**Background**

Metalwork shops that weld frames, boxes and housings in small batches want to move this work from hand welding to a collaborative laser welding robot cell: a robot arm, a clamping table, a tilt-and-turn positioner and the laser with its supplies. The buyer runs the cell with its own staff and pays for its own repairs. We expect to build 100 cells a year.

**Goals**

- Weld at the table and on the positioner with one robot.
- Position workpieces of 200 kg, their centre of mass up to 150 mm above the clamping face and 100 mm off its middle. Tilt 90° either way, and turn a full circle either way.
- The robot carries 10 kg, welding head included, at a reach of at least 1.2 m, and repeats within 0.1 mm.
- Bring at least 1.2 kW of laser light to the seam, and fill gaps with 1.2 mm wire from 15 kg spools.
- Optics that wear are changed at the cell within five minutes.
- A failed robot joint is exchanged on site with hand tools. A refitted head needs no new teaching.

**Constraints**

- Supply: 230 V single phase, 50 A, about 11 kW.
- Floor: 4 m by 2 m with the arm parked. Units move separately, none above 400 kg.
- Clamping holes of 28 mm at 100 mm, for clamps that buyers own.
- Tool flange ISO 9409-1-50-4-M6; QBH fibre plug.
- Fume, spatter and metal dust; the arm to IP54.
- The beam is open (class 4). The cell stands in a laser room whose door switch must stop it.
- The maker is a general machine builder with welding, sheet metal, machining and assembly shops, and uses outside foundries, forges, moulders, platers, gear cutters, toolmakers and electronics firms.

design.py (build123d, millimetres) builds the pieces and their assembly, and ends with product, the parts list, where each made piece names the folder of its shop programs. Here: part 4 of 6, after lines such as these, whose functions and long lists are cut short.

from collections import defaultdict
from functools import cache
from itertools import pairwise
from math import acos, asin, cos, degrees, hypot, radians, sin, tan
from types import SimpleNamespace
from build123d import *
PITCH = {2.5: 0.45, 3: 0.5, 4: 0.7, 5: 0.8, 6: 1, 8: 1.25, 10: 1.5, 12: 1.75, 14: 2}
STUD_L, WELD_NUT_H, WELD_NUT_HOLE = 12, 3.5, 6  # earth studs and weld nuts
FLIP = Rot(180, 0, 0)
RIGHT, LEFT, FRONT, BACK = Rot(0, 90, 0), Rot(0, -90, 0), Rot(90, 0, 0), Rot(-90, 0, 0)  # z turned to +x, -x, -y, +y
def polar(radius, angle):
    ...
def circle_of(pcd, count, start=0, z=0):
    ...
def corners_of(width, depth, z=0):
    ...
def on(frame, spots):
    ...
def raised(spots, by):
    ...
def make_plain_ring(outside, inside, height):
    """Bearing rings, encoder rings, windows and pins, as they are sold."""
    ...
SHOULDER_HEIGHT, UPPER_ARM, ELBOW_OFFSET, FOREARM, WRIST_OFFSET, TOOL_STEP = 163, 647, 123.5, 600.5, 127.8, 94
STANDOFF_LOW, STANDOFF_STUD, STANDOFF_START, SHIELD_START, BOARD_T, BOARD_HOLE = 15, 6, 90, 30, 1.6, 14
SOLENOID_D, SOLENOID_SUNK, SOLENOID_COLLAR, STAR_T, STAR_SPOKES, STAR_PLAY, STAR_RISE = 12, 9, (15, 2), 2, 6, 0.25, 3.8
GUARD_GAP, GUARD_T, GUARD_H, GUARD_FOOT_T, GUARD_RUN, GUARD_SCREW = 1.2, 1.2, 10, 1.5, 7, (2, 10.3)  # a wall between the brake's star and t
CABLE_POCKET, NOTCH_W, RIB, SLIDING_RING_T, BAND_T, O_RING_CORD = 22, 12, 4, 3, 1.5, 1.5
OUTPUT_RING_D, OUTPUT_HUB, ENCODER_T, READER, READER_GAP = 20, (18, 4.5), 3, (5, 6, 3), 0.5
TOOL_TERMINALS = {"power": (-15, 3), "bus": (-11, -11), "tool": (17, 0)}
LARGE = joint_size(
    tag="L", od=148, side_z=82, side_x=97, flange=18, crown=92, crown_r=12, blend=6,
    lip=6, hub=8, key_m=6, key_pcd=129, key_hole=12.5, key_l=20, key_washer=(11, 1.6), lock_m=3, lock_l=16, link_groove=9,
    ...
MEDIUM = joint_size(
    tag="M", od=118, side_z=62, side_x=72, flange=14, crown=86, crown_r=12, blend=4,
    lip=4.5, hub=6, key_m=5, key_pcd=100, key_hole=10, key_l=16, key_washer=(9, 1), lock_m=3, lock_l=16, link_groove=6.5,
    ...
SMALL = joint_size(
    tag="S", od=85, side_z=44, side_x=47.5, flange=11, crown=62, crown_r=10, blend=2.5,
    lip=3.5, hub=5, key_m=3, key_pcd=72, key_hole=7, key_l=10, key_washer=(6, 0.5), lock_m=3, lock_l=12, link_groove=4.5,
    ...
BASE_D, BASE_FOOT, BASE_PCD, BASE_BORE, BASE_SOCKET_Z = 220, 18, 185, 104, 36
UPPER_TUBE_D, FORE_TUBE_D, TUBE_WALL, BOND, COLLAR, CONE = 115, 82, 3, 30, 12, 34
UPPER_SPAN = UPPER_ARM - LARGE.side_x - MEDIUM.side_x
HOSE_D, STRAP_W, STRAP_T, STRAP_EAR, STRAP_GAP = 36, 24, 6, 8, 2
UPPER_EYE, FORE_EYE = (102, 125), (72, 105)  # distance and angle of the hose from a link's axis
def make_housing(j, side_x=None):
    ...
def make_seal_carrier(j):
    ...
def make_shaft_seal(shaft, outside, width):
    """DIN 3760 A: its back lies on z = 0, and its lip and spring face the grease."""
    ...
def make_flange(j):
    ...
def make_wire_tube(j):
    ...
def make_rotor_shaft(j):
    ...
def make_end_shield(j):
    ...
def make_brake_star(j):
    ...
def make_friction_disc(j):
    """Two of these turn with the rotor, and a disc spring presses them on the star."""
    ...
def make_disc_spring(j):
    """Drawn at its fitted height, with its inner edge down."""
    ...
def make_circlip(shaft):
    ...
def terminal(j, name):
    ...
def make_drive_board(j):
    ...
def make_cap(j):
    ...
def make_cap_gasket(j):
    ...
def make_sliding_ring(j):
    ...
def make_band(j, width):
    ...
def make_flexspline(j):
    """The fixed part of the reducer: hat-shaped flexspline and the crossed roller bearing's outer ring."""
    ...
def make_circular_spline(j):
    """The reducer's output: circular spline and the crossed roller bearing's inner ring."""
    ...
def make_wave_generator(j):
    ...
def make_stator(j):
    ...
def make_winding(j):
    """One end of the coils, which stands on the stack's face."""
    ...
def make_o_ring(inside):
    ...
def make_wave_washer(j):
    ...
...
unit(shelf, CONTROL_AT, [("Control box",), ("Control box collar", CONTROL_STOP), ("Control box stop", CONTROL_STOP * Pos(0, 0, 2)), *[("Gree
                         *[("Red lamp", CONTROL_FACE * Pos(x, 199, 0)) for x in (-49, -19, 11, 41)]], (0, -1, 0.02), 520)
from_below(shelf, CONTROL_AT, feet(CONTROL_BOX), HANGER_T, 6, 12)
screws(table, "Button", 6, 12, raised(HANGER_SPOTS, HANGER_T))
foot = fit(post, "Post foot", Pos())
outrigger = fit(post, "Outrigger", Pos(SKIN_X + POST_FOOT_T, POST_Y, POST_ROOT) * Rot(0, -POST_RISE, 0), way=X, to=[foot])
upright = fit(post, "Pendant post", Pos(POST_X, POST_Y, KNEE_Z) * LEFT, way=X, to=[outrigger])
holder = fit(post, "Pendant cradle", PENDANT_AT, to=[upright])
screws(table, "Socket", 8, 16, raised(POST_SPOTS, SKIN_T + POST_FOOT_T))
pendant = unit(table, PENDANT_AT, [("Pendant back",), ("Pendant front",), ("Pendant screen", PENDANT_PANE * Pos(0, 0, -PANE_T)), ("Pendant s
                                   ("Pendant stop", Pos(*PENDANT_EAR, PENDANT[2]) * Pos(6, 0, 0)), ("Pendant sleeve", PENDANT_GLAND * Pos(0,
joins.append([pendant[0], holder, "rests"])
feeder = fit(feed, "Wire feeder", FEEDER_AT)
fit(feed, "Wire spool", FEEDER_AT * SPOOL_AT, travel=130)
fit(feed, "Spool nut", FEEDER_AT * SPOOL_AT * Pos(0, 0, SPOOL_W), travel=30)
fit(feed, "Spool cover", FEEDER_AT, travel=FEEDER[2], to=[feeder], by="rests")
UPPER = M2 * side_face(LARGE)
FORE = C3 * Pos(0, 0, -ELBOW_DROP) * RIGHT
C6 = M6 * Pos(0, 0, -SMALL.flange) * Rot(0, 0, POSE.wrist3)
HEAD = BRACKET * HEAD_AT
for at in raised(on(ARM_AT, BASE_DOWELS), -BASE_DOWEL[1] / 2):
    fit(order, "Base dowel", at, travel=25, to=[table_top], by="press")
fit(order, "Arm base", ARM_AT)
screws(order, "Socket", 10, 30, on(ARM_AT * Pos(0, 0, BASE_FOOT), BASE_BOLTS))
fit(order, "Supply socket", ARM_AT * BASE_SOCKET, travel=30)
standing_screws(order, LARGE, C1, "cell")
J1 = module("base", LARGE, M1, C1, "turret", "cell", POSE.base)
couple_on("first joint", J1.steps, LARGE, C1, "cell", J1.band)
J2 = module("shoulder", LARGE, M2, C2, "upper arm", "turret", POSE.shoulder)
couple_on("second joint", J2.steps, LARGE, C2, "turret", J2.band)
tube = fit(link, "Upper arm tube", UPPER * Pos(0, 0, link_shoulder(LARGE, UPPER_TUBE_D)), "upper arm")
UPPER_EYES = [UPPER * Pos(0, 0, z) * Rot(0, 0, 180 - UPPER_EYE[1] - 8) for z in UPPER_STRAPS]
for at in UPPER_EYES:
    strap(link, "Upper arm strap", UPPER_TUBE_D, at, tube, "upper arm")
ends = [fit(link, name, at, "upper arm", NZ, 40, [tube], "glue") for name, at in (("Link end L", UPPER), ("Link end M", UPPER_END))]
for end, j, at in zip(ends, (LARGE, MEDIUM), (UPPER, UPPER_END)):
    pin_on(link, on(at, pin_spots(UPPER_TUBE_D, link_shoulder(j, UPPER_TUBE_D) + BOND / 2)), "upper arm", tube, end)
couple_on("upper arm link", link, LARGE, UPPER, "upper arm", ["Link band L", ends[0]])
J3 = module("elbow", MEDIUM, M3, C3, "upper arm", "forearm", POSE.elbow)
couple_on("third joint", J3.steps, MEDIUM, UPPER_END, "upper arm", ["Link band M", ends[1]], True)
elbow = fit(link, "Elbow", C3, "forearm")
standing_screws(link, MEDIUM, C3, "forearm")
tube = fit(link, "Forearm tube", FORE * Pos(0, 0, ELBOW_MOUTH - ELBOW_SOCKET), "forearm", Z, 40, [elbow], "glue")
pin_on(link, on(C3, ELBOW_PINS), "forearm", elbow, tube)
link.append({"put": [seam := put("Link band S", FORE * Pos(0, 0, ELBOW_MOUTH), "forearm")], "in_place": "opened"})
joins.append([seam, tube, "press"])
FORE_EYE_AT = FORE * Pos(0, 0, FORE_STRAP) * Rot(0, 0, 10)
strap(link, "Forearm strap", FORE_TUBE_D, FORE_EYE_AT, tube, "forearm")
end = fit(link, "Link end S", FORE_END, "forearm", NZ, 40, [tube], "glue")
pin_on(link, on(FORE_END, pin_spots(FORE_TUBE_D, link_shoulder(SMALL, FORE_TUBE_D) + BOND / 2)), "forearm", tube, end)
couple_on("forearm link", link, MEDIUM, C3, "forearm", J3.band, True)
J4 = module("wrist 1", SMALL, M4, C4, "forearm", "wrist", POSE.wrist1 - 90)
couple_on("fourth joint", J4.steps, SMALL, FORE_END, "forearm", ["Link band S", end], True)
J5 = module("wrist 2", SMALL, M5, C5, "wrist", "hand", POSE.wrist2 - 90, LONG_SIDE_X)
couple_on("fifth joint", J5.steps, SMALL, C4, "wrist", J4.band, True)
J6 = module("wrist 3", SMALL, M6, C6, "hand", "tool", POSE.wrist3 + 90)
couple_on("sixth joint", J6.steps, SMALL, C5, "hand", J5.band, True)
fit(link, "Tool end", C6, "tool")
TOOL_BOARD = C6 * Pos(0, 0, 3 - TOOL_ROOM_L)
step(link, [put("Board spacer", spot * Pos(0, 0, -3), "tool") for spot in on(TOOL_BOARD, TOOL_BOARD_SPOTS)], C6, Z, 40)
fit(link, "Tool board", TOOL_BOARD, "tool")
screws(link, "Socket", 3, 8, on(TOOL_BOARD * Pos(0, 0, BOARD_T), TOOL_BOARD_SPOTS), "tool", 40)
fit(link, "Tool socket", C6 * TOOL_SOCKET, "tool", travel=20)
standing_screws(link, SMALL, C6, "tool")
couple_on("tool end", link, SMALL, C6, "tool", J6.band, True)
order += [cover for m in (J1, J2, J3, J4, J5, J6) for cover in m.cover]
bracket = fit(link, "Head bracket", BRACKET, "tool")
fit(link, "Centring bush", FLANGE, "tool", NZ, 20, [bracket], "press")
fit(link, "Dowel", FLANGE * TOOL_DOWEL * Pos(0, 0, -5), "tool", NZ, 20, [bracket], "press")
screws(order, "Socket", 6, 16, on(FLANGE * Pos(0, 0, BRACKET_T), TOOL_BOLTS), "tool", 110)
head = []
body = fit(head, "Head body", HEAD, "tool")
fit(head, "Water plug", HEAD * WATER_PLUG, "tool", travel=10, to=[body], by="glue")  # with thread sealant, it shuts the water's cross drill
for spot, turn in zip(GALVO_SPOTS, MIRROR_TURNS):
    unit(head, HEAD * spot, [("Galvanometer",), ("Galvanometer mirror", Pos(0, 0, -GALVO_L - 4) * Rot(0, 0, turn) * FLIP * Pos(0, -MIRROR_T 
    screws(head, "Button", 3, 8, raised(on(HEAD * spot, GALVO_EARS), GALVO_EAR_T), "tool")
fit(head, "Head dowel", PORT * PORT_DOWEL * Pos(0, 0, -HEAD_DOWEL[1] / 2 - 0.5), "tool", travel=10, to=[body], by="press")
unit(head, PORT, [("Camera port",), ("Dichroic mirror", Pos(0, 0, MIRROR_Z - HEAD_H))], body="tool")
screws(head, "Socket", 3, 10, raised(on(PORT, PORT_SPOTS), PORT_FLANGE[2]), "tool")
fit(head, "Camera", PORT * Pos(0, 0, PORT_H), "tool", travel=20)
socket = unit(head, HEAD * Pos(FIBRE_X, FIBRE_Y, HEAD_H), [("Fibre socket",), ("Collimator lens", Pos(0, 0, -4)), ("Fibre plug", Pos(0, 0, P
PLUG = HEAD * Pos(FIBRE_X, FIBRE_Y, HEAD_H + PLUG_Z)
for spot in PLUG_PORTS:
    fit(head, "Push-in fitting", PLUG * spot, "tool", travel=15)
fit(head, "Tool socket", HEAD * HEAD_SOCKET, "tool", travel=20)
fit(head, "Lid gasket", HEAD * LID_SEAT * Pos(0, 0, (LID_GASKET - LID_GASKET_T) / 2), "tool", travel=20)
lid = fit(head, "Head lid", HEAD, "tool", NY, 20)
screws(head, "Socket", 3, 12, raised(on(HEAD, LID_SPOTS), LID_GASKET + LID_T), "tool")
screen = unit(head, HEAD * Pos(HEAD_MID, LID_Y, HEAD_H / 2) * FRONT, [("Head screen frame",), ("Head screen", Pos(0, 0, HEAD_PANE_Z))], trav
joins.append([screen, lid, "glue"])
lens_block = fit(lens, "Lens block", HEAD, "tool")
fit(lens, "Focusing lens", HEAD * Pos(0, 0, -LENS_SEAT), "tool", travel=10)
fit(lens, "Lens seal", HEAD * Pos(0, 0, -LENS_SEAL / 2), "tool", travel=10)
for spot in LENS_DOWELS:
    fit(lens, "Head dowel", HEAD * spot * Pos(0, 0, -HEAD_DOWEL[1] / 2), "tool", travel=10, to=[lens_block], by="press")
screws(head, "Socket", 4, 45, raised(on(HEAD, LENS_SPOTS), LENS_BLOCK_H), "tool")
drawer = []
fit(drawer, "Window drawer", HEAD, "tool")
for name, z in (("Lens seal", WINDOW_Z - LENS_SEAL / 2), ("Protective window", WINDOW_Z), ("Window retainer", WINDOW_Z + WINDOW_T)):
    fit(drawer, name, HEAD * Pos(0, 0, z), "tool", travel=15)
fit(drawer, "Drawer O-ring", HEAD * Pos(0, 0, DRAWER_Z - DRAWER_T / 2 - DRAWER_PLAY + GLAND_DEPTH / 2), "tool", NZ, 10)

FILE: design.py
fit(drawer, "Drawer gasket", HEAD * Pos(DRAWER_FACE - (DRAWER_GASKET + DRAWER_GASKET_T) / 2, 0, DRAWER_Z) * Location(Plane.YZ), "tool", NZ, 50)
aside(head, "drawer", drawer, HEAD, X, 80)
screws(head, "Socket", 3, 12, raised(on(HEAD, DRAWER_SPOTS), DRAWER_GASKET + DRAWER_FRONT[2]), "tool")
fit(head, "Push-in fitting", HEAD * GAS_SPOT, "tool", travel=15)
fit(head, "Nozzle tube", HEAD * Pos(0, 0, -LENS_BLOCK_H), "tool", NZ, 15)
fit(head, "Nozzle tip", HEAD * Pos(0, 0, -LENS_BLOCK_H - NOZZLE_L), "tool", NZ, 15)
pinned = []
back_plate = fit(pinned, "Head back plate", HEAD, "tool")
for spot in MOUNT_DOWELS:
    fit(pinned, "Dowel", HEAD * spot * FLIP, "tool", Z, 15, [back_plate], "press")
aside(head, "back plate", pinned, HEAD, Y, 20)
screws(head, "Countersunk", 5, 16, raised(on(HEAD, BACK_SPOTS), BACK_PLATE_T), "tool")
aside(order, "head", head, HEAD, NY, 150)
for spot in MOUNT_SPOTS:
    screws(order, "Socket", 5, 16, [HEAD * spot], "tool")
for spot in WATER_SPOTS:
    fit(order, "Push-in fitting", HEAD * spot, "tool", travel=15)
fit(order, "Rod clamp", HEAD, "tool", NX, 30)
screws(order, "Socket", 4, 60, raised(on(HEAD, CLAMP_SPOTS), -CLAMP_X - LENS_BLOCK / 2), "tool")
fit(order, "Guide rod", HEAD * Pos(ROD_X, ROD_Y, 0), "tool", travel=220)
screws(order, "Set", 6, 16, [HEAD * CLAMP_LOCK * Pos(0, 0, 16 + ROD_D / 2 + CLAMP_X - ROD_X)], "tool")
guide, HOLDER = [], HEAD * HOLDER_AT
GUIDE = HOLDER * Pos(0, -WIRE_DROP, HOLDER_T / 2) * RIGHT
fit(guide, "Guide holder", HOLDER, "tool")
fit(guide, "Guide tube", GUIDE * Pos(0, 0, GUIDE_SPAN[0]), "tool", NZ, 140)
screws(guide, "Set", 4, 6, [HOLDER * HOLDER_LOCK * Pos(0, 0, 6 + GUIDE_D / 2 - 8)], "tool")
fit(guide, "Wire tip", GUIDE * Pos(0, 0, GUIDE_SPAN[1]), "tool", Z, 15)
fit(guide, "Liner connector", GUIDE * Pos(0, 0, GUIDE_SPAN[0]) * FLIP, "tool", Z, 15)
aside(order, "wire guide", guide, HOLDER, Z, 80)
screws(order, "Socket", 6, 20, [HOLDER * Pos(0, 0, HOLDER_T)], "tool")

# the positioner
AXIS = POSITIONER_AT * Pos(0, 0, TILT_Z)
TILT = AXIS * Rot(TILT_POSE, 0, 0)
TURN = TILT * Rot(0, 0, TURN_POSE)
SIDES = {1: Location(Plane.YZ), -1: Rot(0, 0, 180) * Location(Plane.YZ)}  # z outward along the tilt axis, y up
machine, bed, seats = [], [], {}
beams = [fit(bed, "Bed beam", POSITIONER_AT * Pos(0, side * (BED_Y - TUBE / 2), FOOT_T + TUBE / 2)) for side in (-1, 1)]
for side in SIDES:
    ties = [fit(bed, "Bed tie", POSITIONER_AT * Pos(side * x, 0, FOOT_T + TUBE / 2) * Rot(0, 0, 90), travel=80, to=beams) for x in (UPRIGHT_IN + TUBE / 2, BED_X - TUBE / 2)]
    fit(bed, "Anchor foot", POSITIONER_AT * Rot(0, 0, 90 - 90 * side) * Pos(UPRIGHT_IN, 0, 0), way=NZ, to=ties[:1])
    seats[side] = POSITIONER_AT * Pos(side * (UPRIGHT_IN + UPRIGHT_W / 2), 0, FOOT_T + TUBE)
    fit(bed, "Upright seat", seats[side], to=beams)
    for beam, y in zip(beams, (-1, 1)):
        fit(bed, "Bed foot", POSITIONER_AT * Pos(side * 385, y * (BED_Y - FOOT[1] / 2 + 6), 0), way=NZ, to=[beam])
EYES = on(POSITIONER_AT, corners_of(2 * EYE_X, 2 * BED_Y - TUBE, FOOT_T + TUBE))
for at, beam in zip(EYES, 2 * beams):
    fit(bed, "Eye pad", at, to=[beam])
BED_STUD = POSITIONER_AT * Pos(-400, BED_Y, FOOT_T + TUBE / 2) * BACK
fit(bed, "Earth stud", BED_STUD, travel=20, to=beams[1:])
aside(machine, "bed", bed)
step(machine, [put("Eye bolt", at, "cell") for at in raised(EYES, EYE_PAD_T)], Pos(), Z, 30)


def upright_group(side, name):
    built, at = [], AXIS * SIDES[side] * Pos(0, 0, UPRIGHT_IN)
    sole = fit(built, "Upright sole", seats[side] * Pos(0, 0, SEAT_T))
    cheek = fit(built, name, at, way=Y, to=[sole])
    outer = fit(built, "Outer cheek", at * Pos(0, 0, OUTER_FACE - OUTER_T), way=Y, to=[sole])
    fit(built, "Upright wrap", at, way=Y, travel=460, to=[sole, cheek, outer])
    return built, at, sole


def bolt_down(side, sole):
    screws(machine, "Hexagon", 12, 30, raised(on(seats[side], SOLE_BOLTS), SEAT_T + SOLE_T))
    for at in raised(on(seats[side], SOLE_DOWELS), SEAT_T + SOLE_T - SOLE_DOWEL[1]):
        fit(machine, "Upright dowel", at, travel=35, to=[sole], by="press")


def servo_axis(steps, name, servo, at, turned_at, fixed, moves, reach, rated, peak):
    """A cycloidal reducer on its seat, with the servo behind it."""
    tag, rotor, back = name.capitalize(), name + " rotor", at * Pos(0, 0, -CYCLO.body_l)
    case, output, gear = unit(steps, at, [(f"{tag} reducer case", Pos(), fixed), (f"{tag} reducer output", at.inverse() * turned_at, moves), (f"{tag} input gear", Pos(0, 0, 12 - CYCLO.body_l), rotor)], travel=80)
    screws(steps, "Socket", 10, 30, raised(on(at, CYCLO_SPOTS), CYCLO.flange_t - 11), fixed, 45)
    motor, shaft = unit(steps, back, [(f"{tag} servo", Pos(), fixed), (f"{tag} servo shaft", Pos(0, 0, 45 - servo.length), rotor)], NZ, 260)
    screws(steps, "Socket", servo.m, 25 if servo.m > 5 else 20, [back * spot * FLIP for spot in servo_spots(servo, -servo.flange)], fixed, 260)
    joins.append([gear, shaft, "glue"])
    hinge(name, fixed, moves, at, reach, Z if name == "turn" else NZ)
    hinge(rotor, fixed, rotor, at, axis=Z if name == "turn" else NZ)
    couples.append({"follows": rotor, "drive": name, "ratio": servo.ratio, "between": [gear, output], "unit": True})
    drives.append({"joint": name, "by": [motor, shaft], "rated": rated, "peak": peak, "speed": 70, "brake": True})


def flange_screws(steps, side):
    for spot in DISC_SPOTS:
        at = TILT * SIDES[side] * Pos(0, 0, TRUNNION_X[1])
        led_in(steps, [put("Hexagon screw M10x35", at * spot * FLIP, "cradle")], at, (0, 0, -36), tuple(spot.position))


built, DRIVE_SIDE, sole = upright_group(1, "Drive cheek")
aside(machine, "drive upright", built)
bolt_down(1, sole)
TILT_OUT = TILT * SIDES[1] * Pos(0, 0, UPRIGHT_IN) * FLIP
servo_axis(machine, "tilt", TILT_SERVO, DRIVE_SIDE * FLIP, TILT_OUT, "cell", "cradle", [-90 - TILT_POSE, 90 - TILT_POSE], 1225, 3060)  # with the plate upright, 200 kg centred 150 above it and the cradle ask 1190 N m
fit(machine, "Drive disc", TILT_OUT * Pos(0, 0, CYCLO_FACE), "cradle", travel=20)
screws(machine, "Socket", 12, 25, on(TILT_OUT, circle_of(CYCLO.output_pcd, TILT_SERVO.bolts, 45, CYCLO_FACE + DISC_T - 12.5)), "cradle", 45)
cradle, welded = [], []
drum = fit(welded, "Drum", TILT, "cradle")
for side, turn in SIDES.items():
    tube = fit(welded, "Trunnion", TILT * turn * Pos(0, 0, TRUNNION_X[0]), "cradle", to=[drum])
    fit(welded, "Cradle flange", TILT * turn * Pos(0, 0, TRUNNION_X[1]), "cradle", to=[tube])
fit(welded, "Drum deck", TILT * Pos(0, 0, DRUM_Z[1]), "cradle", to=[drum])
FLOOR = TILT * Pos(0, 0, DRUM_Z[0]) * FLIP
fit(welded, "Drum floor", FLOOR, "cradle", to=[drum])
aside(cradle, "drum", welded)
servo_axis(cradle, "turn", TURN_SERVO, TILT * Pos(0, 0, DRUM_Z[1] + DECK_T), TURN * Pos(0, 0, DRUM_Z[1] + DECK_T), "cradle", "plate", [-360 - TURN_POSE, 360 - TURN_POSE], 290, 880)
fit(cradle, "Drum dish", TILT * Pos(0, 0, DRUM_Z[0] - DRUM_FLOOR_T - DISH_H - DISH_T), "cradle", NZ, 30)
screws(cradle, "Button", 5, 8, raised(on(FLOOR, DISH_SPOTS), DRUM_FLOOR_T + DISH_T), "cradle")
idle, IDLE = [], TILT * SIDES[-1] * Pos(0, 0, TRUNNION_X[1] + CRADLE_FLANGE_T)
disc = fit(idle, "Idle disc", IDLE, "cradle")
shaft = fit(idle, "Idle shaft", IDLE, "cradle", to=[disc], by="press")
aside(cradle, "idle trunnion", idle, IDLE, Z, 30)
flange_screws(cradle, -1)
aside(machine, "cradle", cradle, way=NX, travel=100)
flange_screws(machine, 1)
built, IDLE_SIDE, sole = upright_group(-1, "Idle cheek")
aside(machine, "idle upright", built, way=NX, travel=260)
bolt_down(-1, sole)
INSERT = IDLE_SIDE * Pos(0, 0, CHEEK_T + 2)
unit(machine, INSERT, [("Flange bearing", Pos(0, 0, -2)), ("Flange bearing insert", Pos(), "cradle")], travel=160)
led_in(machine, [put("Set screw M6x8", INSERT * INSERT_LOCK * Pos(0, 0, -0.015), "cradle")], INSERT, (0, 12, 0), (0, 0, 160))
IDLE_SEATS = raised(on(IDLE_SIDE, IDLE_BOLTS), CHEEK_T + IDLE_FLANGE_T)
step(machine, [put("Washer M14", at, "cell") for at in IDLE_SEATS], IDLE_SIDE, Z, 160)
screws(machine, "Socket", IDLE_M, 35, raised(IDLE_SEATS, IDLE_WASHER[2]), travel=160)
CABLE_GRIP = IDLE * Pos(0, 0, IDLE_L)
fit(machine, "Cable grip", CABLE_GRIP * Pos(0, 0, -20), "cradle", travel=100, to=[shaft], by="press")
for at in (DRIVE_SIDE, IDLE_SIDE):
    fit(machine, "Cheek grommet", at * CABLE_HOLE * Pos(0, 0, OUTER_FACE), travel=20)
fit(machine, "Window lid", IDLE_SIDE * Pos(0, 0, OUTER_FACE), travel=20)
screws(machine, "Button", 6, 10, raised(on(IDLE_SIDE, WINDOW_SPOTS), OUTER_FACE + HOOD_T))
hood, HOOD = [], DRIVE_SIDE * Pos(0, 0, OUTER_FACE)
step(machine, [put("Hood pillar", spot, "cell") for spot in on(HOOD, WINDOW_SPOTS)], HOOD, Z, 20)
wrap = fit(hood, "Hood wrap", HOOD * Pos(0, 0, 0.5))
hood_floor = fit(hood, "Hood floor", HOOD * Pos(0, -HOOD_DROP, (HOOD_L + 0.5) / 2) * BACK, way=NZ, to=[wrap])
fit(hood, "Hood end", HOOD * Pos(0, 0, HOOD_L - HOOD_T), to=[wrap, hood_floor])
aside(machine, "hood", hood, HOOD, Z, 170)
screws(machine, "Button", 6, 12, raised(on(HOOD, WINDOW_SPOTS), HOOD_L))
plate = []
top = fit(plate, "Plate top", TURN * Pos(0, 0, PLATE_Z), "plate")
hub = fit(plate, "Plate hub", TURN * Pos(0, 0, HUB_Z + HUB_FOOT_T), "plate", NZ, to=[top])
fit(plate, "Hub foot", TURN * Pos(0, 0, HUB_Z), "plate", NZ, to=[hub])
skirts = []
for k in range(8):
    at = TURN * Rot(0, 0, 45 * k) * Pos(0, (PLATE_FLATS - SKIRT_T) / 2, PLATE_Z - (SKIRT_H + PLATE_T) / 2)
    skirts.append(fit(plate, "Plate skirt", at, "plate", Y, 30, [top, *skirts[-1:], *skirts[: k == 7]]))
aside(machine, "octagon", plate, TURN, Z, 200)
screws(machine, "Socket", 12, 35, on(TURN, circle_of(CYCLO.output_pcd, TURN_SERVO.bolts, 45, HUB_Z + HUB_FOOT_T)), "plate", 230)
aside(order, "positioner", machine, way=X, travel=600)

# the laser cabinet
cabinet, shell, CAB = [], [], CABINET_AT
floor = fit(shell, "Cabinet floor", CAB)


def nutted(name, spots, way, to, *backings, at=CAB):
    """A sheet of the cabinet gets its weld nuts on the bench, and is then welded in."""
    bench = []
    sheet = fit(bench, name, at, to=to)
    for piece, spot in (*[("Small weld nut", spot) for spot in spots], *backings):
        fit(bench, piece, at * spot * Pos(0, 0, -CAB_T) * FLIP, travel=10, to=[sheet])
    aside(shell, sheet.lower(), bench, at, way, 100)
    return sheet


walls = [nutted("Right wall", SIDE_SPOTS, X, [floor], ("Peg backing", PEG_AT))]
SHELVES = [CAB * Pos(0, 0, z) for z in SHELF_Z]
shelves = [nutted("Cabinet shelf", SHELF_SPOTS, NX, walls, at=at) for at in SHELVES]
walls += [nutted("Left wall", on(Rot(0, 0, 180), SIDE_SPOTS), NX, [floor, *shelves])]
back = nutted("Cabinet back", REAR_SPOTS, Y, [floor, *walls])
fit(shell, "Isolator pan", CAB * ISOLATOR_AT, way=NZ, travel=30, to=[back])
roof = nutted("Cabinet roof", CONSOLE_SPOTS, Z, [back, *walls])
for name, sheet in (("shelf", shelves[1]), ("outside", back)):
    fit(shell, "Earth stud", CAB * STUDS[name], travel=20, to=[sheet])
peg = fit(shell, "Hose peg", CAB * PEG_AT, to=walls[:1])
fit(shell, "Peg disc", CAB * PEG_AT * Pos(-24, 0, PEG_L), to=[peg])
HINGES = [CAB * Pos(DOOR_X[1] + HINGE_D / 2, CONSOLE_Y + 6, z) for z in HINGE_Z]
for at in HINGES:
    arm = fit(shell, "Hinge arm", at * Pos(CAB_X - DOOR_X[1] - HINGE_D / 2, (HINGE_D + HINGE_ARM[0]) / 2, -2 - HINGE_ARM[1] / 2) * Location(Plane.YZ), to=walls[:1])
    fit(shell, "Hinge pin", at, way=NY, to=[arm])
aside(cabinet, "cabinet shell", shell)
castors(cabinet, "Cabinet", CABINET_CASTOR, on(CAB, CAB_CASTORS), 10)
fit(cabinet, "Drain cock", CAB * DRAIN_AT)
led_in(cabinet, [put("Gland nut M20", CAB * DRAIN_AT * Pos(0, 0, -CAB_T) * FLIP, "cell")], CAB, (0, -20, 0), (0, -130, 90), (160, 0, 0))
fit(cabinet, "Cabinet handle", CAB * HANDLE_AT)
screws(cabinet, "Button", 6, 12, [CAB * HANDLE_AT * Pos(x * HANDLE_SPAN / 2, 0, -CAB_T) * FLIP for x in (-1, 1)], travel=720)
unit(cabinet, CAB * ISOLATOR_AT, [("Isolator",), ("Isolator knob", Pos(0, 0, 12))], travel=80)
led_in(cabinet, [put("Button screw M4x10", at, "cell") for at in raised(on(CAB * ISOLATOR_AT, feet(ISOLATOR_FEET)), SKIN_T)], CAB, (0, -280, 0), (0, 0, -80), (0, -420, 0))
fit(cabinet, "Level window", CAB * LEVEL_AT, travel=20, to=walls[:1], by="glue")
drawer = []
tray = fit(drawer, "Electrics tray", SHELVES[1])
fit(drawer, "Earth stud", CAB * STUDS["tray"], travel=20, to=[tray])
for name, (size, *spots) in ELECTRICS.items():
    for spot in spots:
        fit(drawer, name, at := CAB * Pos(*spot, TRAY_Z), travel=20)
        screws(drawer, "Button", 4, 6, raised(on(at, ears(size)), EAR_T))
aside(cabinet, "electrics", drawer, CAB, NY, 700)
screws(cabinet, "Button", 4, 12, raised(on(SHELVES[1], SHELF_SPOTS), TRAY_T))
fit(cabinet, "Laser source", CAB * LASER_AT, way=NY, travel=700)
screws(cabinet, "Button", 4, 10, raised(on(SHELVES[0], SHELF_SPOTS), LASER_FRONT_T))
cooler, OUTLET = [], CAB * CHILLER_AT * CHILLER_OUTLET
unit(cooler, CAB * CHILLER_AT, [("Chiller frame",), ("Chiller fan", CHILLER_OUTLET * Pos(0, 0, -75)), ("Chiller condenser", Pos(0, CHILLER[1] / 2 - 110, 25)),
                                ("Chiller compressor", Pos(-130, 30, 25)), ("Chiller tank", Pos(70, -120, 25)), ("Chiller pump", Pos(90, 60, 25))])
fit(cooler, "Chiller duct", OUTLET, travel=20)
screws(cooler, "Button", 4, 8, raised(on(OUTLET, DUCT_SPOTS), DUCT_T))
aside(cabinet, "chiller", cooler, CAB, NY, 700)
for spot in raised(CHILLER_SPOTS, CHILLER_FOOT_T):  # through the door and the rear opening
    led_in(cabinet, [put("Socket screw M6x10", CAB * CHILLER_AT * spot, "cell")], CAB, (0, 0, 70), (-spot.position.X / 20, 0, 0), (0, spot.position.Y, 0))
buffers = [fit(cabinet, "Door buffer", at, travel=30, to=walls[1:], by="glue") for at in on(CAB, BUFFER_SPOTS)]
leaf, welded, LATCH = [], [], CAB * LATCH_AT
door = fit(welded, "Door", CAB, "door")
for at in HINGES:
    fit(welded, "Hinge sleeve", at, "door", X, to=[door])
fit(welded, "Earth stud", CAB * STUDS["door"], "door", to=[door])
aside(leaf, "door leaf", welded)
latch = panel_mount(leaf, LATCH, [("Door latch",), ("Latch spindle", Pos(), "latch")], "Panel nut M22", SKIN_T, "door")
cabinet += [{"group": "door", "steps": leaf}, {"put": ["@door"], "path": [[0, 0, 22], [0, -80, 0]]}]
for name, at in (("Latch tongue", Pos(0, 0, -LATCH_GRIP)), ("Button screw M6x10", Pos(0, 0, -LATCH_GRIP - TONGUE_T) * FLIP)):  # led in over the top of the closed door
    led_in(cabinet, [put(name, LATCH * at, "latch")], CAB, (0, 16, 0), (40, 0, 340), (0, -100, 0))
hinge("door", "cell", "door", HINGES[0], [0, DOOR_SWING], after={"latch": 90}, holds_by="hand")  # it opens until its handle meets the table's apron
hinge("latch", "door", "latch", LATCH, [0, 90], holds_by=latch)
console = []
sheet = fit(console, "Console", CAB)
fit(console, "Earth stud", CAB * STUDS["console"], travel=20, to=[sheet])
for name, x, way in (("Left console cheek", DOOR_X[0] + CONSOLE_END, NX), ("Right console cheek", DOOR_X[1] - CONSOLE_END, X)):
    fit(console, name, CAB * Pos(x, 0, 0), way=way, travel=20, to=[sheet], by="glue")
unit(console, CAB * SCREEN_AT, [("Touch panel",), *[(name, Pos(0, 0, SCREEN_T - PANE_T)) for name in ("Touch panel glass", "Touch panel bed")]], travel=40)
from_below(console, CAB * SCREEN_AT, feet(SCREEN_FEET), SKIN_T, 3, 6)
for x, name in zip(BUTTON_X, ("Start button", "Laser button")):
    panel_mount(console, CAB * CONSOLE_FACE * Pos(x, 0, 0), [(name,)], "Panel nut M22", SKIN_T)
panel_mount(console, CAB * CONSOLE_FACE * Pos(STOP_X, 0, 0), [("Stop button body",), ("Stop button", Pos(0, 0, 10))], "Panel nut M22", SKIN_T)
aside(cabinet, "console", console, CAB, (0, -0.2, 1), 200)
screws(cabinet, "Button", 4, 8, raised(on(CAB, CONSOLE_SPOTS), SKIN_T))
for name, at in (("right panel", CAB), ("left panel", CAB * Rot(0, 0, 180))):
    welded = []
    sheet = fit(welded, "Side panel", at)
    fit(welded, "Earth stud", at * STUDS["side"], to=[sheet])
    cabinet.append({"group": name, "steps": welded})
    led_in(cabinet, ["@" + name], at, (20, 0, 0), (0, -60, 0), (130, 0, 0))
    screws(cabinet, "Button", 4, 8, raised(on(at, SIDE_SPOTS), SKIN_T))
rear = []
sheet = fit(rear, "Rear panel", CAB)
fit(rear, "Earth stud", CAB * STUDS["rear"], to=[sheet])
for name, at in GLANDS.items():
    panel_mount(rear, CAB * at, [("Interlock socket" if name == "interlock" else "Cable gland",)], "Gland nut M20", SKIN_T)
panel_mount(rear, CAB * HOSE_GLAND, [("Hose gland",)], "Gland nut M50", SKIN_T)
panel_mount(rear, CAB * MAINS_GLAND, [("Mains gland",)], "Gland nut M25", SKIN_T)
panel_mount(rear, CAB * FILLER_AT, [("Water filler",)], "Gland nut M25", SKIN_T)
panel_mount(rear, CAB * KEY_SWITCH_AT, [("Laser key switch",)], "Panel nut M22", SKIN_T)
aside(cabinet, "rear panel", rear, CAB, Y, 60)
screws(cabinet, "Button", 4, 8, raised(on(CAB, REAR_SPOTS), SKIN_T))
fit(cabinet, "Light bar", CAB * LIGHT_AT, travel=30, to=walls[1:], by="glue")
aside(order, "cabinet", cabinet, way=NX, travel=600)

# ---------------------------------------------------------------- cables
# Rails: 230 V 50 A on 10 mm2 from the mains gland, through the 63 A isolator and filter, to the breaker board (main breaker C50). Its branches:
#   C32, 6 mm2, laser source 22 A; C16, 2.5 mm2, drive contactor and both servo drives 13 A; C10, 1.5 mm2, chiller 6 A; C10, 1.5 mm2, control box 6 A; C6, 1 mm2, both supplies 2 A.
#   48 V 25 A from the control box to the base socket, and on the red and black pair from drive board to drive board; CAN on the blue and white pair.
#   The arm's controller keeps the sum of the six joints under 25 A, by slowing a move that would take more.
#   24 V 6.5 A from the control supply to the safety relay and the process controller, which feeds wire feeder, gas valve, panel, lamps, head screen and camera (4.5 A in all).
#   +-15 V 3 A from the head supply to the process controller, and in the hose to the galvanometers.
# Each arm motor: three phases from its joint's drive board. Each brake solenoid: that board's brake switch. Both encoder readers are soldered to that board.
# Tool socket: the tool board. Tilt and turn servos with brakes and encoders: one hybrid cable each from its servo drive, with its earth core. Chiller fan and level window: the chiller's own controller.
# The process controller runs both servo drives on a bus, modulates the laser, reads the chiller's flow alarm, and talks to the control box on the control cable.
# The stop buttons of console, pendant and control box (the last two by the control cable) act in two channels on the safety relay; the green button resets it.
#   Its two instant contacts open both channels of the laser's interlock. The contact block on its expansion plug, watched in the reset loop, adds four more:
#   two for the stop input of the arm's control box, one for the feeder's enable, and one that has the process controller stop the positioner.
#   After that controlled stop of 0.5 s its four delayed contacts open both channels of the drives' safe torque off, the drive contactor and the 48 V rail.
# The beam is open (class 4): the room's door switch goes to the same relay through the interlock socket, and the key switch on the rear panel goes to the laser's key input.
# A wire loop runs in the fibre's sheath from the laser to the plug and back; when it breaks or shorts, the laser opens its own interlock.
# The cabinet's door locks with a key of its own, and nothing behind it is worked in use. The supply's earth core lands on a terminal of its own on the earth bar.

HARNESS = (("power", "red plastic", (0, 1)), ("power", "black plastic", (0, -1)), ("bus", "blue plastic", (1, 0)), ("bus", "white plastic", (-1, 0)))
HEAVY_CORE, LIGHT_CORE, BUS_CORE = 3.3, 2.2, 1.2  # 48 V on 4 mm2 up to the elbow and on 1.5 mm2 beyond it, in FEP


def backward(way):
    return [(body, frame, spot, tuple(-v for v in heading)) for body, frame, spot, heading in way[::-1]]


def tube_way(m, kind, dx, dy):
    """From a drive board down the wire tube to the flange's face."""
    (x, y), top, mouth = terminal(m.j, "tube " + kind), m.j.board_z + BOARD_T, m.j.ring_z + ENCODER_T + OUTPUT_HUB[1] + 0.5
    arc = 0.35 * hypot(x, y)
    return [(m.case, m.at, (x + dx, y + dy, top + 8), Z), (m.case, m.at, (x / 2 + dx, y / 2 + dy, mouth + arc + 1), (-x, -y, 0)), (m.case, m.at, (dx, dy, mouth), NZ), (m.output, m.at, (dx, dy, -m.j.flange + 2), NZ)]


def side_way(m, kind, dx, dy):
    """From a drive board down the channel beside the motor to the side face."""
    j = m.j
    (x, y), top, lane = terminal(j, "side " + kind), j.board_z + BOARD_T, j.channel_x + dx
    crest, bend = min(lane, j.board_d / 2 + 4), 8 if j is SMALL else 10
    return [(m.case, m.at, (x + dx, y + dy, top + 8), Z), (m.case, m.at, ((x + crest) / 2, y / 2 + dy, top + 8 + bend), (crest - x, -y, 0)), (m.case, m.at, (lane, dy, top + 2), NZ),
            (m.case, m.at, (lane, dy, j.side_z + bend), NZ), (m.case, m.at, (lane + bend, dy, j.side_z + dx), X)]


for kind, colour, (u, v) in HARNESS:
    d, dx, dy = HEAVY_CORE if v else BUS_CORE, 2 * u, 1.7 * v
    along = lambda frame, body, z, heading=Z: (body, frame, (dx, dy, z), heading)
    cable(d, colour, *tube_way(J1, kind, dx, dy), ("cell", ARM_AT, (20, dy, BASE_SOCKET_Z + dx), X), ("cell", ARM_AT, (LARGE.od / 2 - 12, dy, BASE_SOCKET_Z + dx), X))
    cable(d, colour, *side_way(J1, kind, dx, dy), *backward(tube_way(J2, kind, dx, dy)))
    cable(d, colour, *side_way(J2, kind, dx, dy), along(UPPER, "upper arm", 40), along(UPPER, "upper arm", UPPER_SPAN - 40), *backward(side_way(J3, kind, dx, dy)))
    d, dx, dy = LIGHT_CORE if v else BUS_CORE, 1.7 * u, 1.3 * v
    cable(d, colour, *tube_way(J3, kind, dx, dy), along(FORE, "forearm", 45), along(FORE, "forearm", FOREARM - 90), *backward(side_way(J4, kind, dx, dy)))
    cable(d, colour, *tube_way(J4, kind, dx, dy), *backward(side_way(J5, kind, dx, dy)))
    cable(d, colour, *tube_way(J5, kind, dx, dy), *backward(side_way(J6, kind, dx, dy)))
    cable(d, colour, *tube_way(J6, kind, dx, dy), ("tool", TOOL_BOARD, (TOOL_TERMINALS[kind][0] + dx, TOOL_TERMINALS[kind][1] + dy, BOARD_T + 5), (-1, 0, -1)))
for m in (J1, J2, J3, J4, J5, J6):
    j, top = m.j, m.j.board_z + BOARD_T
    x, y = terminal(j, "motor")
    lane = j.stator_d / 2 - j.stator_rim - 1.5
    clear = max(lane, j.guard.position.X + GUARD_T + j.lead_d / 2 + 0.2)
    notch = max(clear, j.board_d / 2 - 7)
    for k, colour in zip((-1, 0, 1), ("yellow", "green", "brown")):
        apart = k * (j.lead_d + 0.1)
        cable(j.lead_d, colour + " plastic", (m.case, m.at, (lane, apart, j.stack_z + j.stack + j.overhang), Z), (m.case, m.at, (clear, apart, j.deck_z), Z), (m.case, m.at, (notch, apart, top), Z),
              (m.case, m.at, (0.4 * notch, y / 2, top + 14 + apart), (x - notch, y, 0)), (m.case, m.at, (x - 5 * k, y, top + 8), (-1, 0, -1)))
    x, y = terminal(j, "brake")
    for k, colour in ((-1, "red"), (1, "black")):
        cable(1.2, colour + " plastic", (m.case, m.at, (-j.solenoid_r - 6, k - 2, j.deck_z + SOLENOID_COLLAR[1]), Z), (m.case, m.at, (x, y + k, j.board_z), Z))
cable(3, "grey plastic", ("tool", TOOL_BOARD, (*TOOL_TERMINALS["tool"], BOARD_T + 4), X), ("tool", C6 * TOOL_SOCKET, (0, 0, -6), Z))

WORLD, HOSE, TUBING, HOSE_BEND = Pos(), "#3e3e40 rubber", "#eef0f2 plastic", 208  # the radius that the fibre is laid to behind the cabinet
fixed = lambda spot, heading: ("cell", WORLD, spot, heading)
HOSE_EYES = [("upper arm", at, (*polar(*UPPER_EYE), 0), Z) for at in UPPER_EYES]
cable(HOSE_D, HOSE, ("cell", CAB * HOSE_GLAND, (0, 0, 10), Z), ("cell", CAB * HOSE_GLAND, (0, -HOSE_BEND, HOSE_BEND + 32), NY), ("cell", CAB * HOSE_GLAND, (-HOSE_BEND, -2 * HOSE_BEND, HOSE_BEND + 32), NX),
      fixed((-150, 690, 220), (1, -0.2, 0.3)), fixed((115, 545, 620), Z), *HOSE_EYES,
      ("upper arm", WORLD, (140, 300, 1400), (0, -0.2, 1)), ("upper arm", WORLD, (215, 235, 1570), (1, -0.4, 0)), ("forearm", WORLD, (375, 150, 1440), (0, -0.4, -1)),
      ("forearm", FORE_EYE_AT, (*polar(*FORE_EYE), 0), Z), ("forearm", WORLD, (270, -70, 1118), (-0.4, -1, 0)), ("tool", WORLD, (205, -185, 1345), (-0.4, -1, 0)), ("tool", HEAD, (FIBRE_X, FIBRE_Y, HEAD_H + 93), NZ))
cable(8, "red plastic", ("tool", HEAD, (-10, 0, HEAD_H + 111), Z), ("tool", HEAD, (30, 20, HEAD_H + 190), (0.3, 0.1, 1)))  # camera lead, into the hose
cable(4, "grey plastic", ("tool", HEAD * SCREEN_WAY, (0, 0, 0), NZ), ("tool", HEAD, (32, -24, 60), Z), ("tool", HEAD, (0, -24, 84), NX), ("tool", HEAD, (-20, 0, 80), Y), ("tool", HEAD * HEAD_SOCKET, (0, 0, -6), Z))
LEFT_IN, RIGHT_IN = [("tool", HEAD, (FIBRE_X + side * 12, FIBRE_Y + 13, HEAD_H + 100), Z) for side in (-1, 1)]  # into the hose, each side of the plug's water inlet
cable(4, "grey plastic", ("tool", HEAD * HEAD_SOCKET, (0, 0, 6), Z), ("tool", HEAD, (-16, HEAD_Y[1] + 26, 105), Z), ("tool", HEAD, (25, 46, HEAD_H + 60), (1, -0.6, 1)), LEFT_IN)
cable(4, "grey plastic", ("tool", HEAD * GALVO_SPOTS[0], (GALVO_D / 2, 0, GALVO_EAR_T), X), ("tool", HEAD, (HEAD_X[1] + 9, HEAD_Y[1] + 2, MIRROR_Z + 16), Z), ("tool", HEAD, (HEAD_X[1] + 4, 46, HEAD_H + 50), (-0.1, -0.3, 1)), RIGHT_IN)
cable(5, "grey plastic", ("tool", HEAD, (0, FIBRE_Y, HEAD_H + GALVO_EAR_T), (1, 0, 0.2)), ("tool", HEAD, (32, FIBRE_Y, HEAD_H + 26), Z), ("tool", HEAD, (32, FIBRE_Y + 4, HEAD_H + 66), Z), LEFT_IN)
# The optics' water goes from the hose through the head's body, then through the fibre's plug, and back; gas to the nozzle, and the wire's liner
into_head = [[("tool", HEAD * spot, (0, 0, 14), Z), ("tool", HEAD, (x, WATER_Y, spot.position.Z + 26), Z)] for x, spot in zip((108, 101), WATER_SPOTS)]
cable(6, TUBING, *into_head[0], ("tool", HEAD, (78, 42, HEAD_H + 45), (-0.5, 0, 1)), RIGHT_IN)
cable(6, TUBING, *into_head[1], ("tool", HEAD, (92, 68, HEAD_H + 45), (-0.2, 0.3, 1)), ("tool", PLUG * PLUG_PORTS[0], (20, 0, 36), NX), ("tool", PLUG * PLUG_PORTS[0], (0, 0, 14), NZ))
cable(6, TUBING, ("tool", PLUG * PLUG_PORTS[1], (0, 0, 14), Z), ("tool", PLUG, (46, 6, 44), Z), ("tool", PLUG, (12, 8, 100), (-0.6, 0, 1)))
cable(6, TUBING, ("tool", HEAD * GAS_SPOT, (0, 0, 14), Z), ("tool", HEAD, (22, 61, -31), X), ("tool", HEAD, (85, 52, -22), (1, 0, 0.4)), ("tool", HEAD, (115, 52, 40), Z), ("tool", HEAD, (82, 48, HEAD_H + 45), (-0.5, 0, 1)), RIGHT_IN)
cable(4, TUBING, ("tool", HEAD, (FIBRE_X - 8, FIBRE_Y + 14, HEAD_H + 150), (-0.5, 0.3, -1)), ("tool", HEAD, (-100, 45, 150), (-1, 0, -1)), ("tool", HEAD, (-165, 8, 25), NZ), ("tool", GUIDE, (0, 0, GUIDE_SPAN[0] - 33), Z))
cable(12, "black rubber", ("cell", ARM_AT * BASE_SOCKET, (0, 0, 11), Z), fixed((480, 570, 610), (0.3, 0, -1)), fixed((660, 480, 420), (0.4, -1, 0)), ("cell", CONTROL_AT, (0, CONTROL_BOX[1] / 2, 130), NY))  # arm supply and bus
COIL_RUN, COIL_RADII = 140, (41, 48, 55, 62)  # the pendant's lead is 4 m long, and its spare lies coiled on the control box
on_box = lambda x, y, heading: ("cell", CONTROL_AT, (x, y, CONTROL_BOX[2] + 3.2), heading)
coil = [spot for r, out in pairwise(COIL_RADII) for spot in (on_box(-r, 40 - COIL_RUN, Y), on_box(-r, COIL_RUN, Y), on_box(0, COIL_RUN + r, X), on_box(r, COIL_RUN, NY), on_box(r, -COIL_RUN, NY),
                                                             on_box((r - out) / 2, -COIL_RUN - (r + out) / 2, NX), on_box(-out, -COIL_RUN, Y))]
cable(6, "grey rubber", ("cell", PENDANT_AT * PENDANT_GLAND, (0, 0, 72), Z), fixed((1020, -455, 765), (-0.3, 1, 0.2)), fixed((930, -350, 820), (-1, 0.2, 0)), fixed((POST_X, POST_Y + 26, 780), NZ),
      fixed((730, POST_Y + 26, 655), (-1, 0.1, -0.6)), fixed((662, -280, 618), (0, 1, -0.2)), *coil, on_box(-COIL_RADII[-1], CONTROL_BOX[1] / 2, Y), fixed((650, 180, 562), NZ),
      ("cell", CONTROL_AT, (-40, CONTROL_BOX[1] / 2, 240), NY))
out_by = lambda gland: ("cell", CAB * gland, (0, 0, 10), Z)
to_floor = lambda gland, d: [out_by(gland), ("cell", CAB * gland, (0, -110, 130), NY), ("cell", CAB * gland, (0, 130 - GLAND_Z, 150), NY), ("cell", CAB * gland, (0, d / 2 - GLAND_Z, 450), Z)]
for d, finish, gland in ((16, "black rubber", MAINS_GLAND), (6, TUBING, GLANDS["gas"]), (5, "yellow plastic", GLANDS["interlock"])):  # mains, gas from the bottle, and the room's door switch
    cable(d, finish, *to_floor(gland, d))


def beside_hose(name):
    """From a gland down to the hose, and behind it to the table."""
    gland, lane = GLANDS[name], 12 * list(GLANDS).index(name)
    return [out_by(gland), ("cell", CAB * gland, (0, -240, 265 + lane), NY), fixed((-880, 820 + lane, 165), X)]


IN_BEAM = [("cell", POSITIONER_AT, (x, BED_Y - TUBE / 2, FOOT_T + 12), X) for x in (-BED_X, BED_X)]
TO_TILT = [*IN_BEAM, ("cell", POSITIONER_AT, (BED_X + 60, 130, 110), (0, -1, 0.7)), ("cell", DRIVE_SIDE * CABLE_HOLE, (0, 0, OUTER_FACE), NZ), ("cell", DRIVE_SIDE, (0, -190, 90), Y), ("cell", DRIVE_SIDE, (0, -78, 150), Z), ("cell", DRIVE_SIDE, (0, -68, 230), (0, 0.2, 1))]
TO_TURN = [("cell", POSITIONER_AT, (-BED_X - 30, 150, 110), (0, -1, 0.7)), ("cell", IDLE_SIDE * CABLE_HOLE, (0, 0, OUTER_FACE), NZ), ("cell", IDLE_SIDE, (0, -190, 95), Y), ("cell", IDLE_SIDE, (0, -45, 125), Y), ("cradle", CABLE_GRIP, (0, 0, 0), NZ),
           ("cradle", TILT, (-TRUNNION_X[0], 0, 0), X), ("cradle", TILT, (-TURN_SERVO.frame / 2, 0, -40), X)]
for dy, name, way in ((0, "turn", TO_TURN), (12, "tilt", TO_TILT)):  # servo cables
    cable(10, "grey rubber", *beside_hose(name), fixed((-150, 730 + dy, 150), (1, -0.2, 0)), fixed((400, 600 + dy, 120), (1, -0.2, -0.2)), fixed((740, 460 + dy, 30), (1, -0.2, 0)), *way)
for x, dy, name in ((-30, 0, "control"), (30, 12, "box mains")):  # stop circuit and bus, and the control box's supply
    cable(9, "black rubber", *beside_hose(name), fixed((-150, 754 + dy, 160), (1, -0.2, 0)), fixed((560 + x, 570 + dy, 280), (1, -0.4, 0.2)), ("cell", CONTROL_AT, (x, CONTROL_BOX[1] / 2, 40), NY))
cable(7, "black rubber", *beside_hose("feeder"), fixed((-400, 810, 120), (1, -0.2, 0)), ("cell", FEEDER_AT, (FEEDER[0] / 2 + 50, -70, 100), Y), ("cell", FEEDER_AT, (FEEDER[0] / 2, 0, 100), NX))  # 24 V and its signals
cable(6, TUBING, ("cell", FEEDER_AT, (0, FEEDER[1] / 2, 106), Y), fixed((380, 790, 250), (0, -1, 0.6)), fixed((125, 555, 610), (-0.3, -0.2, 1)))  # wire liner, into the hose

GAP_Y = (SHELF_Y + CAB_Y) / 2  # behind the shelves
inner = lambda spot, heading: ("cell", CAB, spot, heading)
laser_back = lambda x, z=40: ("cell", CAB * LASER_AT, (x, LASER[1] / 2, z), NY)
chiller_back = lambda side, z: ("cell", CAB * CHILLER_AT, (side * (CHILLER[0] + DUCT_PLATE) / 4, CHILLER[1] / 2, z), NY)


def top_of(name, dx=0, dy=0, k=0):
    """A terminal on top of a unit of the tray."""
    size, *spots = ELECTRICS[name]
    return inner((spots[k][0] + dx, spots[k][1] + dy, TRAY_Z + size[2]), NZ)


def link_up(d, a, b, crest=0):
    """An arch from one unit to another; crest: the height that it needs over what stands between them."""
    (x0, y0, z0), (x1, y1, z1) = a[2], b[2]
    top = max(crest, max(z0, z1) + min(hypot(x1 - x0, y1 - y0) / 2, 70))
    cable(d, "grey plastic", *backward([a]), inner(((x0 + x1) / 2, (y0 + y1) / 2, top), (x1 - x0, y1 - y0, 0)), b)


def to_the_back(start, x):
    """From a unit up, and over the others to the lane x."""
    x0, y0, _ = start[2]
    return [*backward([start]), inner(((x0 + x) / 2, (y0 + 260) / 2, 860), (x - x0, 260 - y0, 0)), inner((x, 260, 790), (0, 0.5, -1))]


def down_behind(d, start, x, *end):
    cable(d, "grey plastic", *to_the_back(start, x), inner((x, GAP_Y, SHELF_Z[1]), NZ), *end)


def to_gland(d, start, name):
    cable(d, "grey plastic", *to_the_back(start, GLANDS[name].position.X), ("cell", CAB * GLANDS[name], (0, 0, -14), Z), out_by(GLANDS[name]))


breaker = lambda k: top_of("Breaker board", 32 * k - 80)
relay = lambda k: top_of("Safety relay", 12 * (k % 2) - 6, 18 * (k // 2) - 36)
contact = lambda k: top_of("Contact block", 0, 24 * k - 36)
controller = lambda k: top_of("Process controller", 20 * (k % 7) - 60, 60 * (k // 7) - 30)
# mains
cable(16, "grey plastic", *backward([("cell", CAB * MAINS_GLAND, (0, 0, -14), Z), out_by(MAINS_GLAND)]), inner((-150, 255, 790), (0.4, 0, 1)), inner((20, 275, 880), X), ("cell", CAB * ISOLATOR_AT, (17.5, 0, -42), NX))
cable(16, "grey plastic", ("cell", CAB * ISOLATOR_AT, (0, 0, -60), NZ), top_of("Mains filter", 0, 55))
link_up(16, top_of("Mains filter", 0, -55), breaker(5))
down_behind(13, breaker(4), -25, laser_back(-25))
link_up(10, breaker(3), top_of("Drive contactor", 0, -25))
for k in (0, 1):
    link_up(10, top_of("Drive contactor", 24 * k - 12, 25), top_of("Servo drive", 0, -65, k))
down_behind(9, breaker(2), 210, inner((210, GAP_Y, 540), NZ), chiller_back(1, 360))
to_gland(9, breaker(1), "box mains")
link_up(7, breaker(0), top_of("Head supply", -30, -35))
link_up(7, top_of("Head supply", 30, -35), top_of("Control supply", -20, -30))
# low voltage and signals
link_up(5, top_of("Control supply", -50, 30), controller(13))
link_up(4, top_of("Control supply", 40, -30), relay(9))
link_up(4, top_of("Head supply", 0, 30), controller(12))
link_up(4, controller(11), top_of("Gas valve"), 850)
link_up(5, controller(7), top_of("Servo drive", -20, -30))
link_up(5, top_of("Servo drive", 0, 0), top_of("Servo drive", 0, 0, 1))
for k, name in enumerate(("turn", "tilt")):
    to_gland(10, top_of("Servo drive", 0, 60, k), name)
down_behind(6, controller(10), 15, laser_back(15))
down_behind(4, controller(6), 225, inner((225, GAP_Y, 520), NZ), chiller_back(1, 330))
down_behind(6, controller(8), -145, inner((-125, 285, 605), (1, -0.4, -0.4)), out_by(HOSE_GLAND))
to_gland(6, controller(9), "control")
to_gland(7, controller(5), "feeder")
for k, (x, depth) in enumerate(((SCREEN_AT.position.X, 22), *((x, 45) for x in BUTTON_X)), 1):
    cable(4, "grey plastic", ("cell", CAB * CONSOLE_FACE, (x, 0, -depth), NZ), inner((x / 2 - 80, -180, 830), (-x / 200 - 0.4, 1, -0.6)), controller(k))
cable(4, "grey plastic", ("cell", CAB * LIGHT_LEAD, (0, 0, 0), NZ), inner((-250, -315, 730), Z), inner((-230, -200, 800), (0.3, 1, 0)), controller(0))
cable(4, "grey plastic", *backward([chiller_back(1, 170)]), ("cell", CAB * LEVEL_AT, (0, 0, 0), Z))
# the stop circuit
for k, x in enumerate((BUTTON_X[0], STOP_X)):
    cable(4, "grey plastic", ("cell", CAB * CONSOLE_FACE, (x, 0, -45), NZ), relay(k))
link_up(4, relay(3), top_of("Drive contactor"))
link_up(4, relay(2), contact(0))
link_up(4, contact(1), controller(4))
to_gland(4, contact(2), "feeder")
to_gland(5, contact(3), "control")
cable(4, "grey plastic", ("cell", CAB * KEY_SWITCH_AT, (0, 0, -45), NZ), inner((135, 270, 705), NX), inner((95, GAP_Y, SHELF_Z[1]), NZ), laser_back(95))
for k in (0, 1):
    link_up(4, relay(4 + 2 * k), top_of("Servo drive", 20, -30, k))
down_behind(5, relay(5), 55, laser_back(55))
to_gland(6, relay(8), "control")
cable(5, "grey plastic", *to_the_back(relay(7), GLANDS["interlock"].position.X), ("cell", CAB * GLANDS["interlock"], (0, 0, -10), Z))
# fibre, water and gas
cable(8, "yellow plastic", *backward([laser_back(*FIBRE_OUT)]), out_by(HOSE_GLAND))
for x, z in ((-195, 370), (-210, 340)):  # cooling water for the laser source
    cable(10, "blue plastic", *backward([chiller_back(-1, z)]), inner((x, GAP_Y, 535), Z), laser_back(x, 50))
for x, z in ((-226, 310), (-236, 290)):  # and for the head
    cable(6, TUBING, *backward([chiller_back(-1, z)]), inner((x, GAP_Y, 540), Z), inner((-140, 280, 580), X), out_by(HOSE_GLAND))
cable(10, TUBING, ("cell", CAB * FILLER_AT, (0, 0, -15), (0, -1, -0.2)), inner((190, GAP_Y, 520), NZ), chiller_back(1, 290))  # filling and draining the tank
cable(10, TUBING, *backward([chiller_back(1, 50)]), ("cell", CAB * DRAIN_AT, (0, 0, -10), Z))
(_, valve_depth, _), (valve_x, valve_y) = ELECTRICS["Gas valve"]
valve_port = lambda dx: inner((valve_x + dx, valve_y + valve_depth / 2, TRAY_Z + 36), Y)
cable(6, TUBING, valve_port(15), out_by(GLANDS["gas"]))  # shielding gas: in from the bottle's regulator, through the valve, out to the head
cable(6, TUBING, valve_port(-15), inner((-60, GAP_Y, SHELF_Z[1]), NZ), inner((-80, 285, 605), (-1, -0.4, -0.4)), out_by(HOSE_GLAND))


def earth(*way, d=4):
    """Cabinet, tray, door, panels, console, table frame, hanger and positioner bed each have a stud and a wire of their own, and no terminal takes two"""
    cable(d, "#7ab020 plastic", *way)


MAIN_EARTH = 6.5  # 10 mm2, as the supply's cores; the bonds are of 4 mm2
from_stud = lambda at, body="cell": (body, at, (0, 0, STUD_L), Z)
to_stud = lambda at, body="cell": (body, at, (0, 0, STUD_L), NZ)
from_bar = lambda k: backward([top_of("Earth bar", 0, EARTH_WAYS[k])])[0]
earth(from_bar(0), inner((150, 235, 760), NX), inner((-130, 250, 730), (-1, 0.3, -0.4)), ("cell", CAB * MAINS_GLAND, (0, 0, -14), Z), d=MAIN_EARTH)
earth(from_bar(1), inner((245, 250, 740), Y), inner((240, GAP_Y - 6, SHELF_Z[1]), NZ), inner((130, 290, 590), NX), to_stud(CAB * STUDS["rear"]))
earth(from_bar(2), inner((235, 180, 745), (1, 0.6, 0.3)), to_stud(CAB * STUDS["side"]))
earth(from_bar(3), inner((140, 130, 890), NX), inner((-220, -120, 850), (-0.5, -1, -1)), to_stud(CAB * Rot(0, 0, 180) * STUDS["side"]))
earth(from_bar(5), inner((204, 100, 760), (-0.3, 0, 1)), inner((182, 95, 780), NX), top_of("Mains filter", 20), d=MAIN_EARTH)
earth(from_bar(7), inner((229, 30, 735), (0.4, -1, 0)), to_stud(CAB * STUDS["shelf"]), d=MAIN_EARTH)
earth(from_bar(8), inner((120, -80, 850), (-1, -1.4, 0)), top_of("Breaker board", 100, 25), d=MAIN_EARTH)  # for the earth cores of its branches
earth(from_bar(9), inner((230, -200, 800), NY), to_stud(CAB * STUDS["console"]))
earth(from_bar(10), inner((215, -60, 760), NY), inner((200, -230, 745), NY), to_stud(CAB * STUDS["door"], "door"))
earth(from_bar(11), inner((215, -90, 735), NY), to_stud(CAB * STUDS["tray"]))
earth(from_stud(CAB * STUDS["outside"]), fixed((-820, 670, 165), X), fixed((-470, 540, 95), (1, -1, 0)), to_stud(TABLE_STUDS[0]))
earth(from_stud(TABLE_STUDS[1]), fixed((470, 520, 105), (1, 0.5, 0.3)), fixed((600, 530, 230), (1, -0.4, 0.4)), fixed((660, 400, 255), NY), to_stud(HANGER_STUD))
earth(from_stud(TABLE_STUDS[2]), fixed((620, 540, 20), X), fixed((880, 540, 30), X), to_stud(BED_STUD))

# ---------------------------------------------------------------- the product

ALUMINIUM, CASTING, STEEL, SHEET = "aluminium 6061-T6", "aluminium A356", "mild steel S235", "steel DC01"
ORANGE, DARK, BLUE, WHITE, PALE, GREY, SCREEN_BLUE = "#dc8c14 paint", "#434345 paint", "#1e2064 paint", "#e4e4e2 paint", "#c8c8c6 paint", "#707072 paint", "#b8e8fc plastic"
SCREW_STANDARD = {"Socket": "ISO4762", "Button": "ISO7380", "Countersunk": "ISO10642", "Hexagon": "ISO4017", "Set": "ISO4026"}

def placed(name, piece):
    return [at * piece for at in places[name]]


def made(folder, material, finish, **more):
    return {"folder": folder, "material": material, "finish": finish, **more}


def bought(name, material=None, finish=None, grams=None, **more):
    return {"bought": name, **({"material": material, "finish": finish, "grams": grams} if material else {}), **more}


def thread(is_male, m, pitch, at, depth):
    return {"male": is_male, "d": m, "pitch": pitch or PITCH[m], "from": point(at, 0, 0, 0), "to": point(at, 0, 0, -depth)}


def male(m, length, pitch=None):
    return [thread(True, m, pitch, Pos(), length)]


def female(spots, m, depth, pitch=None):
    return [thread(False, m, pitch, at, depth) for at in spots]


if __name__ == "__main__":
    assembly = Compound(children=[
        *placed("Housing L", make_housing(LARGE)),  # Housing L
        *placed("Flange L", make_flange(LARGE)),  # Flange L
        *placed("Rotor shaft L", make_rotor_shaft(LARGE)),  # Rotor shaft L
        *placed("Wire tube L", make_wire_tube(LARGE)),  # Wire tube L
        *placed("End shield L", make_end_shield(LARGE)),  # End shield L
        *placed("Cap L", make_cap(LARGE)),  # Cap L
        *placed("Cap gasket L", make_cap_gasket(LARGE)),  # Cap gasket L
        *placed("Sliding ring L", make_sliding_ring(LARGE)),  # Sliding ring L
        *placed("Band L", make_band(LARGE, LARGE.flange - 0.3)),  # Band L
        *placed("Link band L", make_band(LARGE, LARGE.link_band)),  # Link band L
        *placed("Link end L", make_link_end(LARGE, UPPER_TUBE_D)),  # Link end L
        *placed("Flexspline L", make_flexspline(LARGE)),  # Flexspline L
        *placed("Circular spline L", make_circular_spline(LARGE)),  # Circular spline L
        *placed("Wave generator L", make_wave_generator(LARGE)),  # Wave generator L
        *placed("Stator L", make_stator(LARGE)),  # Stator L
        *placed("Winding L", make_winding(LARGE)),  # Winding L
        *placed("Magnet ring L", make_plain_ring(LARGE.gap_d - 1.2, LARGE.magnet_bore, LARGE.stack)),  # Magnet ring L
        *placed("O-ring L", make_o_ring(LARGE.o_ring)),  # O-ring L
        *placed("Seal carrier L", make_seal_carrier(LARGE)),  # Seal carrier L
        *placed("Carrier O-ring L", make_o_ring(LARGE.bearing[1])),  # Carrier O-ring L
        *placed("Flange O-ring L", make_o_ring(LARGE.spline_d - 2 * O_RING_CORD)),  # Flange O-ring L
        *placed("Bearing 6005 inner", make_bearing_ring(LARGE.bearing, False)),  # Bearing 6005 inner
        *placed("Bearing 6005 outer", make_bearing_ring(LARGE.bearing, True)),  # Bearing 6005 outer
        *placed("Wave washer L", make_wave_washer(LARGE)),  # Wave washer L
        *placed("Disc spring L", make_disc_spring(LARGE)),  # Disc spring L
        *placed("Brake star L", make_brake_star(LARGE)),  # Brake star L
        *placed("Friction disc L", make_friction_disc(LARGE)),  # Friction disc L
        *placed("Circlip 22", make_circlip(LARGE.nose_d)),  # Circlip 22
        *placed("Circlip 25", make_circlip(LARGE.bearing[0])),  # Circlip 25
        *placed("Shaft seal 25", make_shaft_seal(*LARGE.seal)),  # Shaft seal 25
        *placed("Drive board L", make_drive_board(LARGE)),  # Drive board L
        *placed("Housing M", make_housing(MEDIUM)),  # Housing M
        *placed("Flange M", make_flange(MEDIUM)),  # Flange M
        *placed("Rotor shaft M", make_rotor_shaft(MEDIUM)),  # Rotor shaft M
        *placed("Wire tube M", make_wire_tube(MEDIUM)),  # Wire tube M
        *placed("End shield M", make_end_shield(MEDIUM)),  # End shield M
        *placed("Cap M", make_cap(MEDIUM)),  # Cap M
        *placed("Cap gasket M", make_cap_gasket(MEDIUM)),  # Cap gasket M
        *placed("Sliding ring M", make_sliding_ring(MEDIUM)),  # Sliding ring M
        *placed("Band M", make_band(MEDIUM, MEDIUM.flange - 0.3)),  # Band M
        *placed("Link band M", make_band(MEDIUM, MEDIUM.link_band)),  # Link band M
        *placed("Link end M", make_link_end(MEDIUM, UPPER_TUBE_D)),  # Link end M
        *placed("Flexspline M", make_flexspline(MEDIUM)),  # Flexspline M
        *placed("Circular spline M", make_circular_spline(MEDIUM)),  # Circular spline M
        *placed("Wave generator M", make_wave_generator(MEDIUM)),  # Wave generator M
        *placed("Stator M", make_stator(MEDIUM)),  # Stator M
        *placed("Winding M", make_winding(MEDIUM)),  # Winding M
        *placed("Magnet ring M", make_plain_ring(MEDIUM.gap_d - 1.2, MEDIUM.magnet_bore, MEDIUM.stack)),  # Magnet ring M
        *placed("O-ring M", make_o_ring(MEDIUM.o_ring)),  # O-ring M
        *placed("Seal carrier M", make_seal_carrier(MEDIUM)),  # Seal carrier M
        *placed("Carrier O-ring M", make_o_ring(MEDIUM.bearing[1])),  # Carrier O-ring M
        *placed("Flange O-ring M", make_o_ring(MEDIUM.spline_d - 2 * O_RING_CORD)),  # Flange O-ring M
        *placed("Bearing 6805 inner", make_bearing_ring(MEDIUM.bearing, False)),  # Bearing 6805 inner
        *placed("Bearing 6805 outer", make_bearing_ring(MEDIUM.bearing, True)),  # Bearing 6805 outer
        *placed("Wave washer M", make_wave_washer(MEDIUM)),  # Wave washer M
        *placed("Disc spring M", make_disc_spring(MEDIUM)),  # Disc spring M
        *placed("Housing S", make_housing(SMALL)),  # Housing S
        *placed("Flange S", make_flange(SMALL)),  # Flange S
        *placed("Rotor shaft S", make_rotor_shaft(SMALL)),  # Rotor shaft S
        *placed("Wire tube S", make_wire_tube(SMALL)),  # Wire tube S
        *placed("End shield S", make_end_shield(SMALL)),  # End shield S
        *placed("Cap S", make_cap(SMALL)),  # Cap S
        *placed("Cap gasket S", make_cap_gasket(SMALL)),  # Cap gasket S
        *placed("Sliding ring S", make_sliding_ring(SMALL)),  # Sliding ring S
        *placed("Band S", make_band(SMALL, SMALL.flange - 0.3)),  # Band S
        *placed("Link band S", make_band(SMALL, SMALL.link_band)),  # Link band S
        *placed("Link end S", make_link_end(SMALL, FORE_TUBE_D)),  # Link end S
        *placed("Flexspline S", make_flexspline(SMALL)),  # Flexspline S
        *placed("Circular spline S", make_circular_spline(SMALL)),  # Circular spline S
        *placed("Wave generator S", make_wave_generator(SMALL)),  # Wave generator S
        *placed("Stator S", make_stator(SMALL)),  # Stator S
        *placed("Winding S", make_winding(SMALL)),  # Winding S
        *placed("Magnet ring S", make_plain_ring(SMALL.gap_d - 1.2, SMALL.magnet_bore, SMALL.stack)),  # Magnet ring S
        *placed("O-ring S", make_o_ring(SMALL.o_ring)),  # O-ring S
        *placed("Seal carrier S", make_seal_carrier(SMALL)),  # Seal carrier S
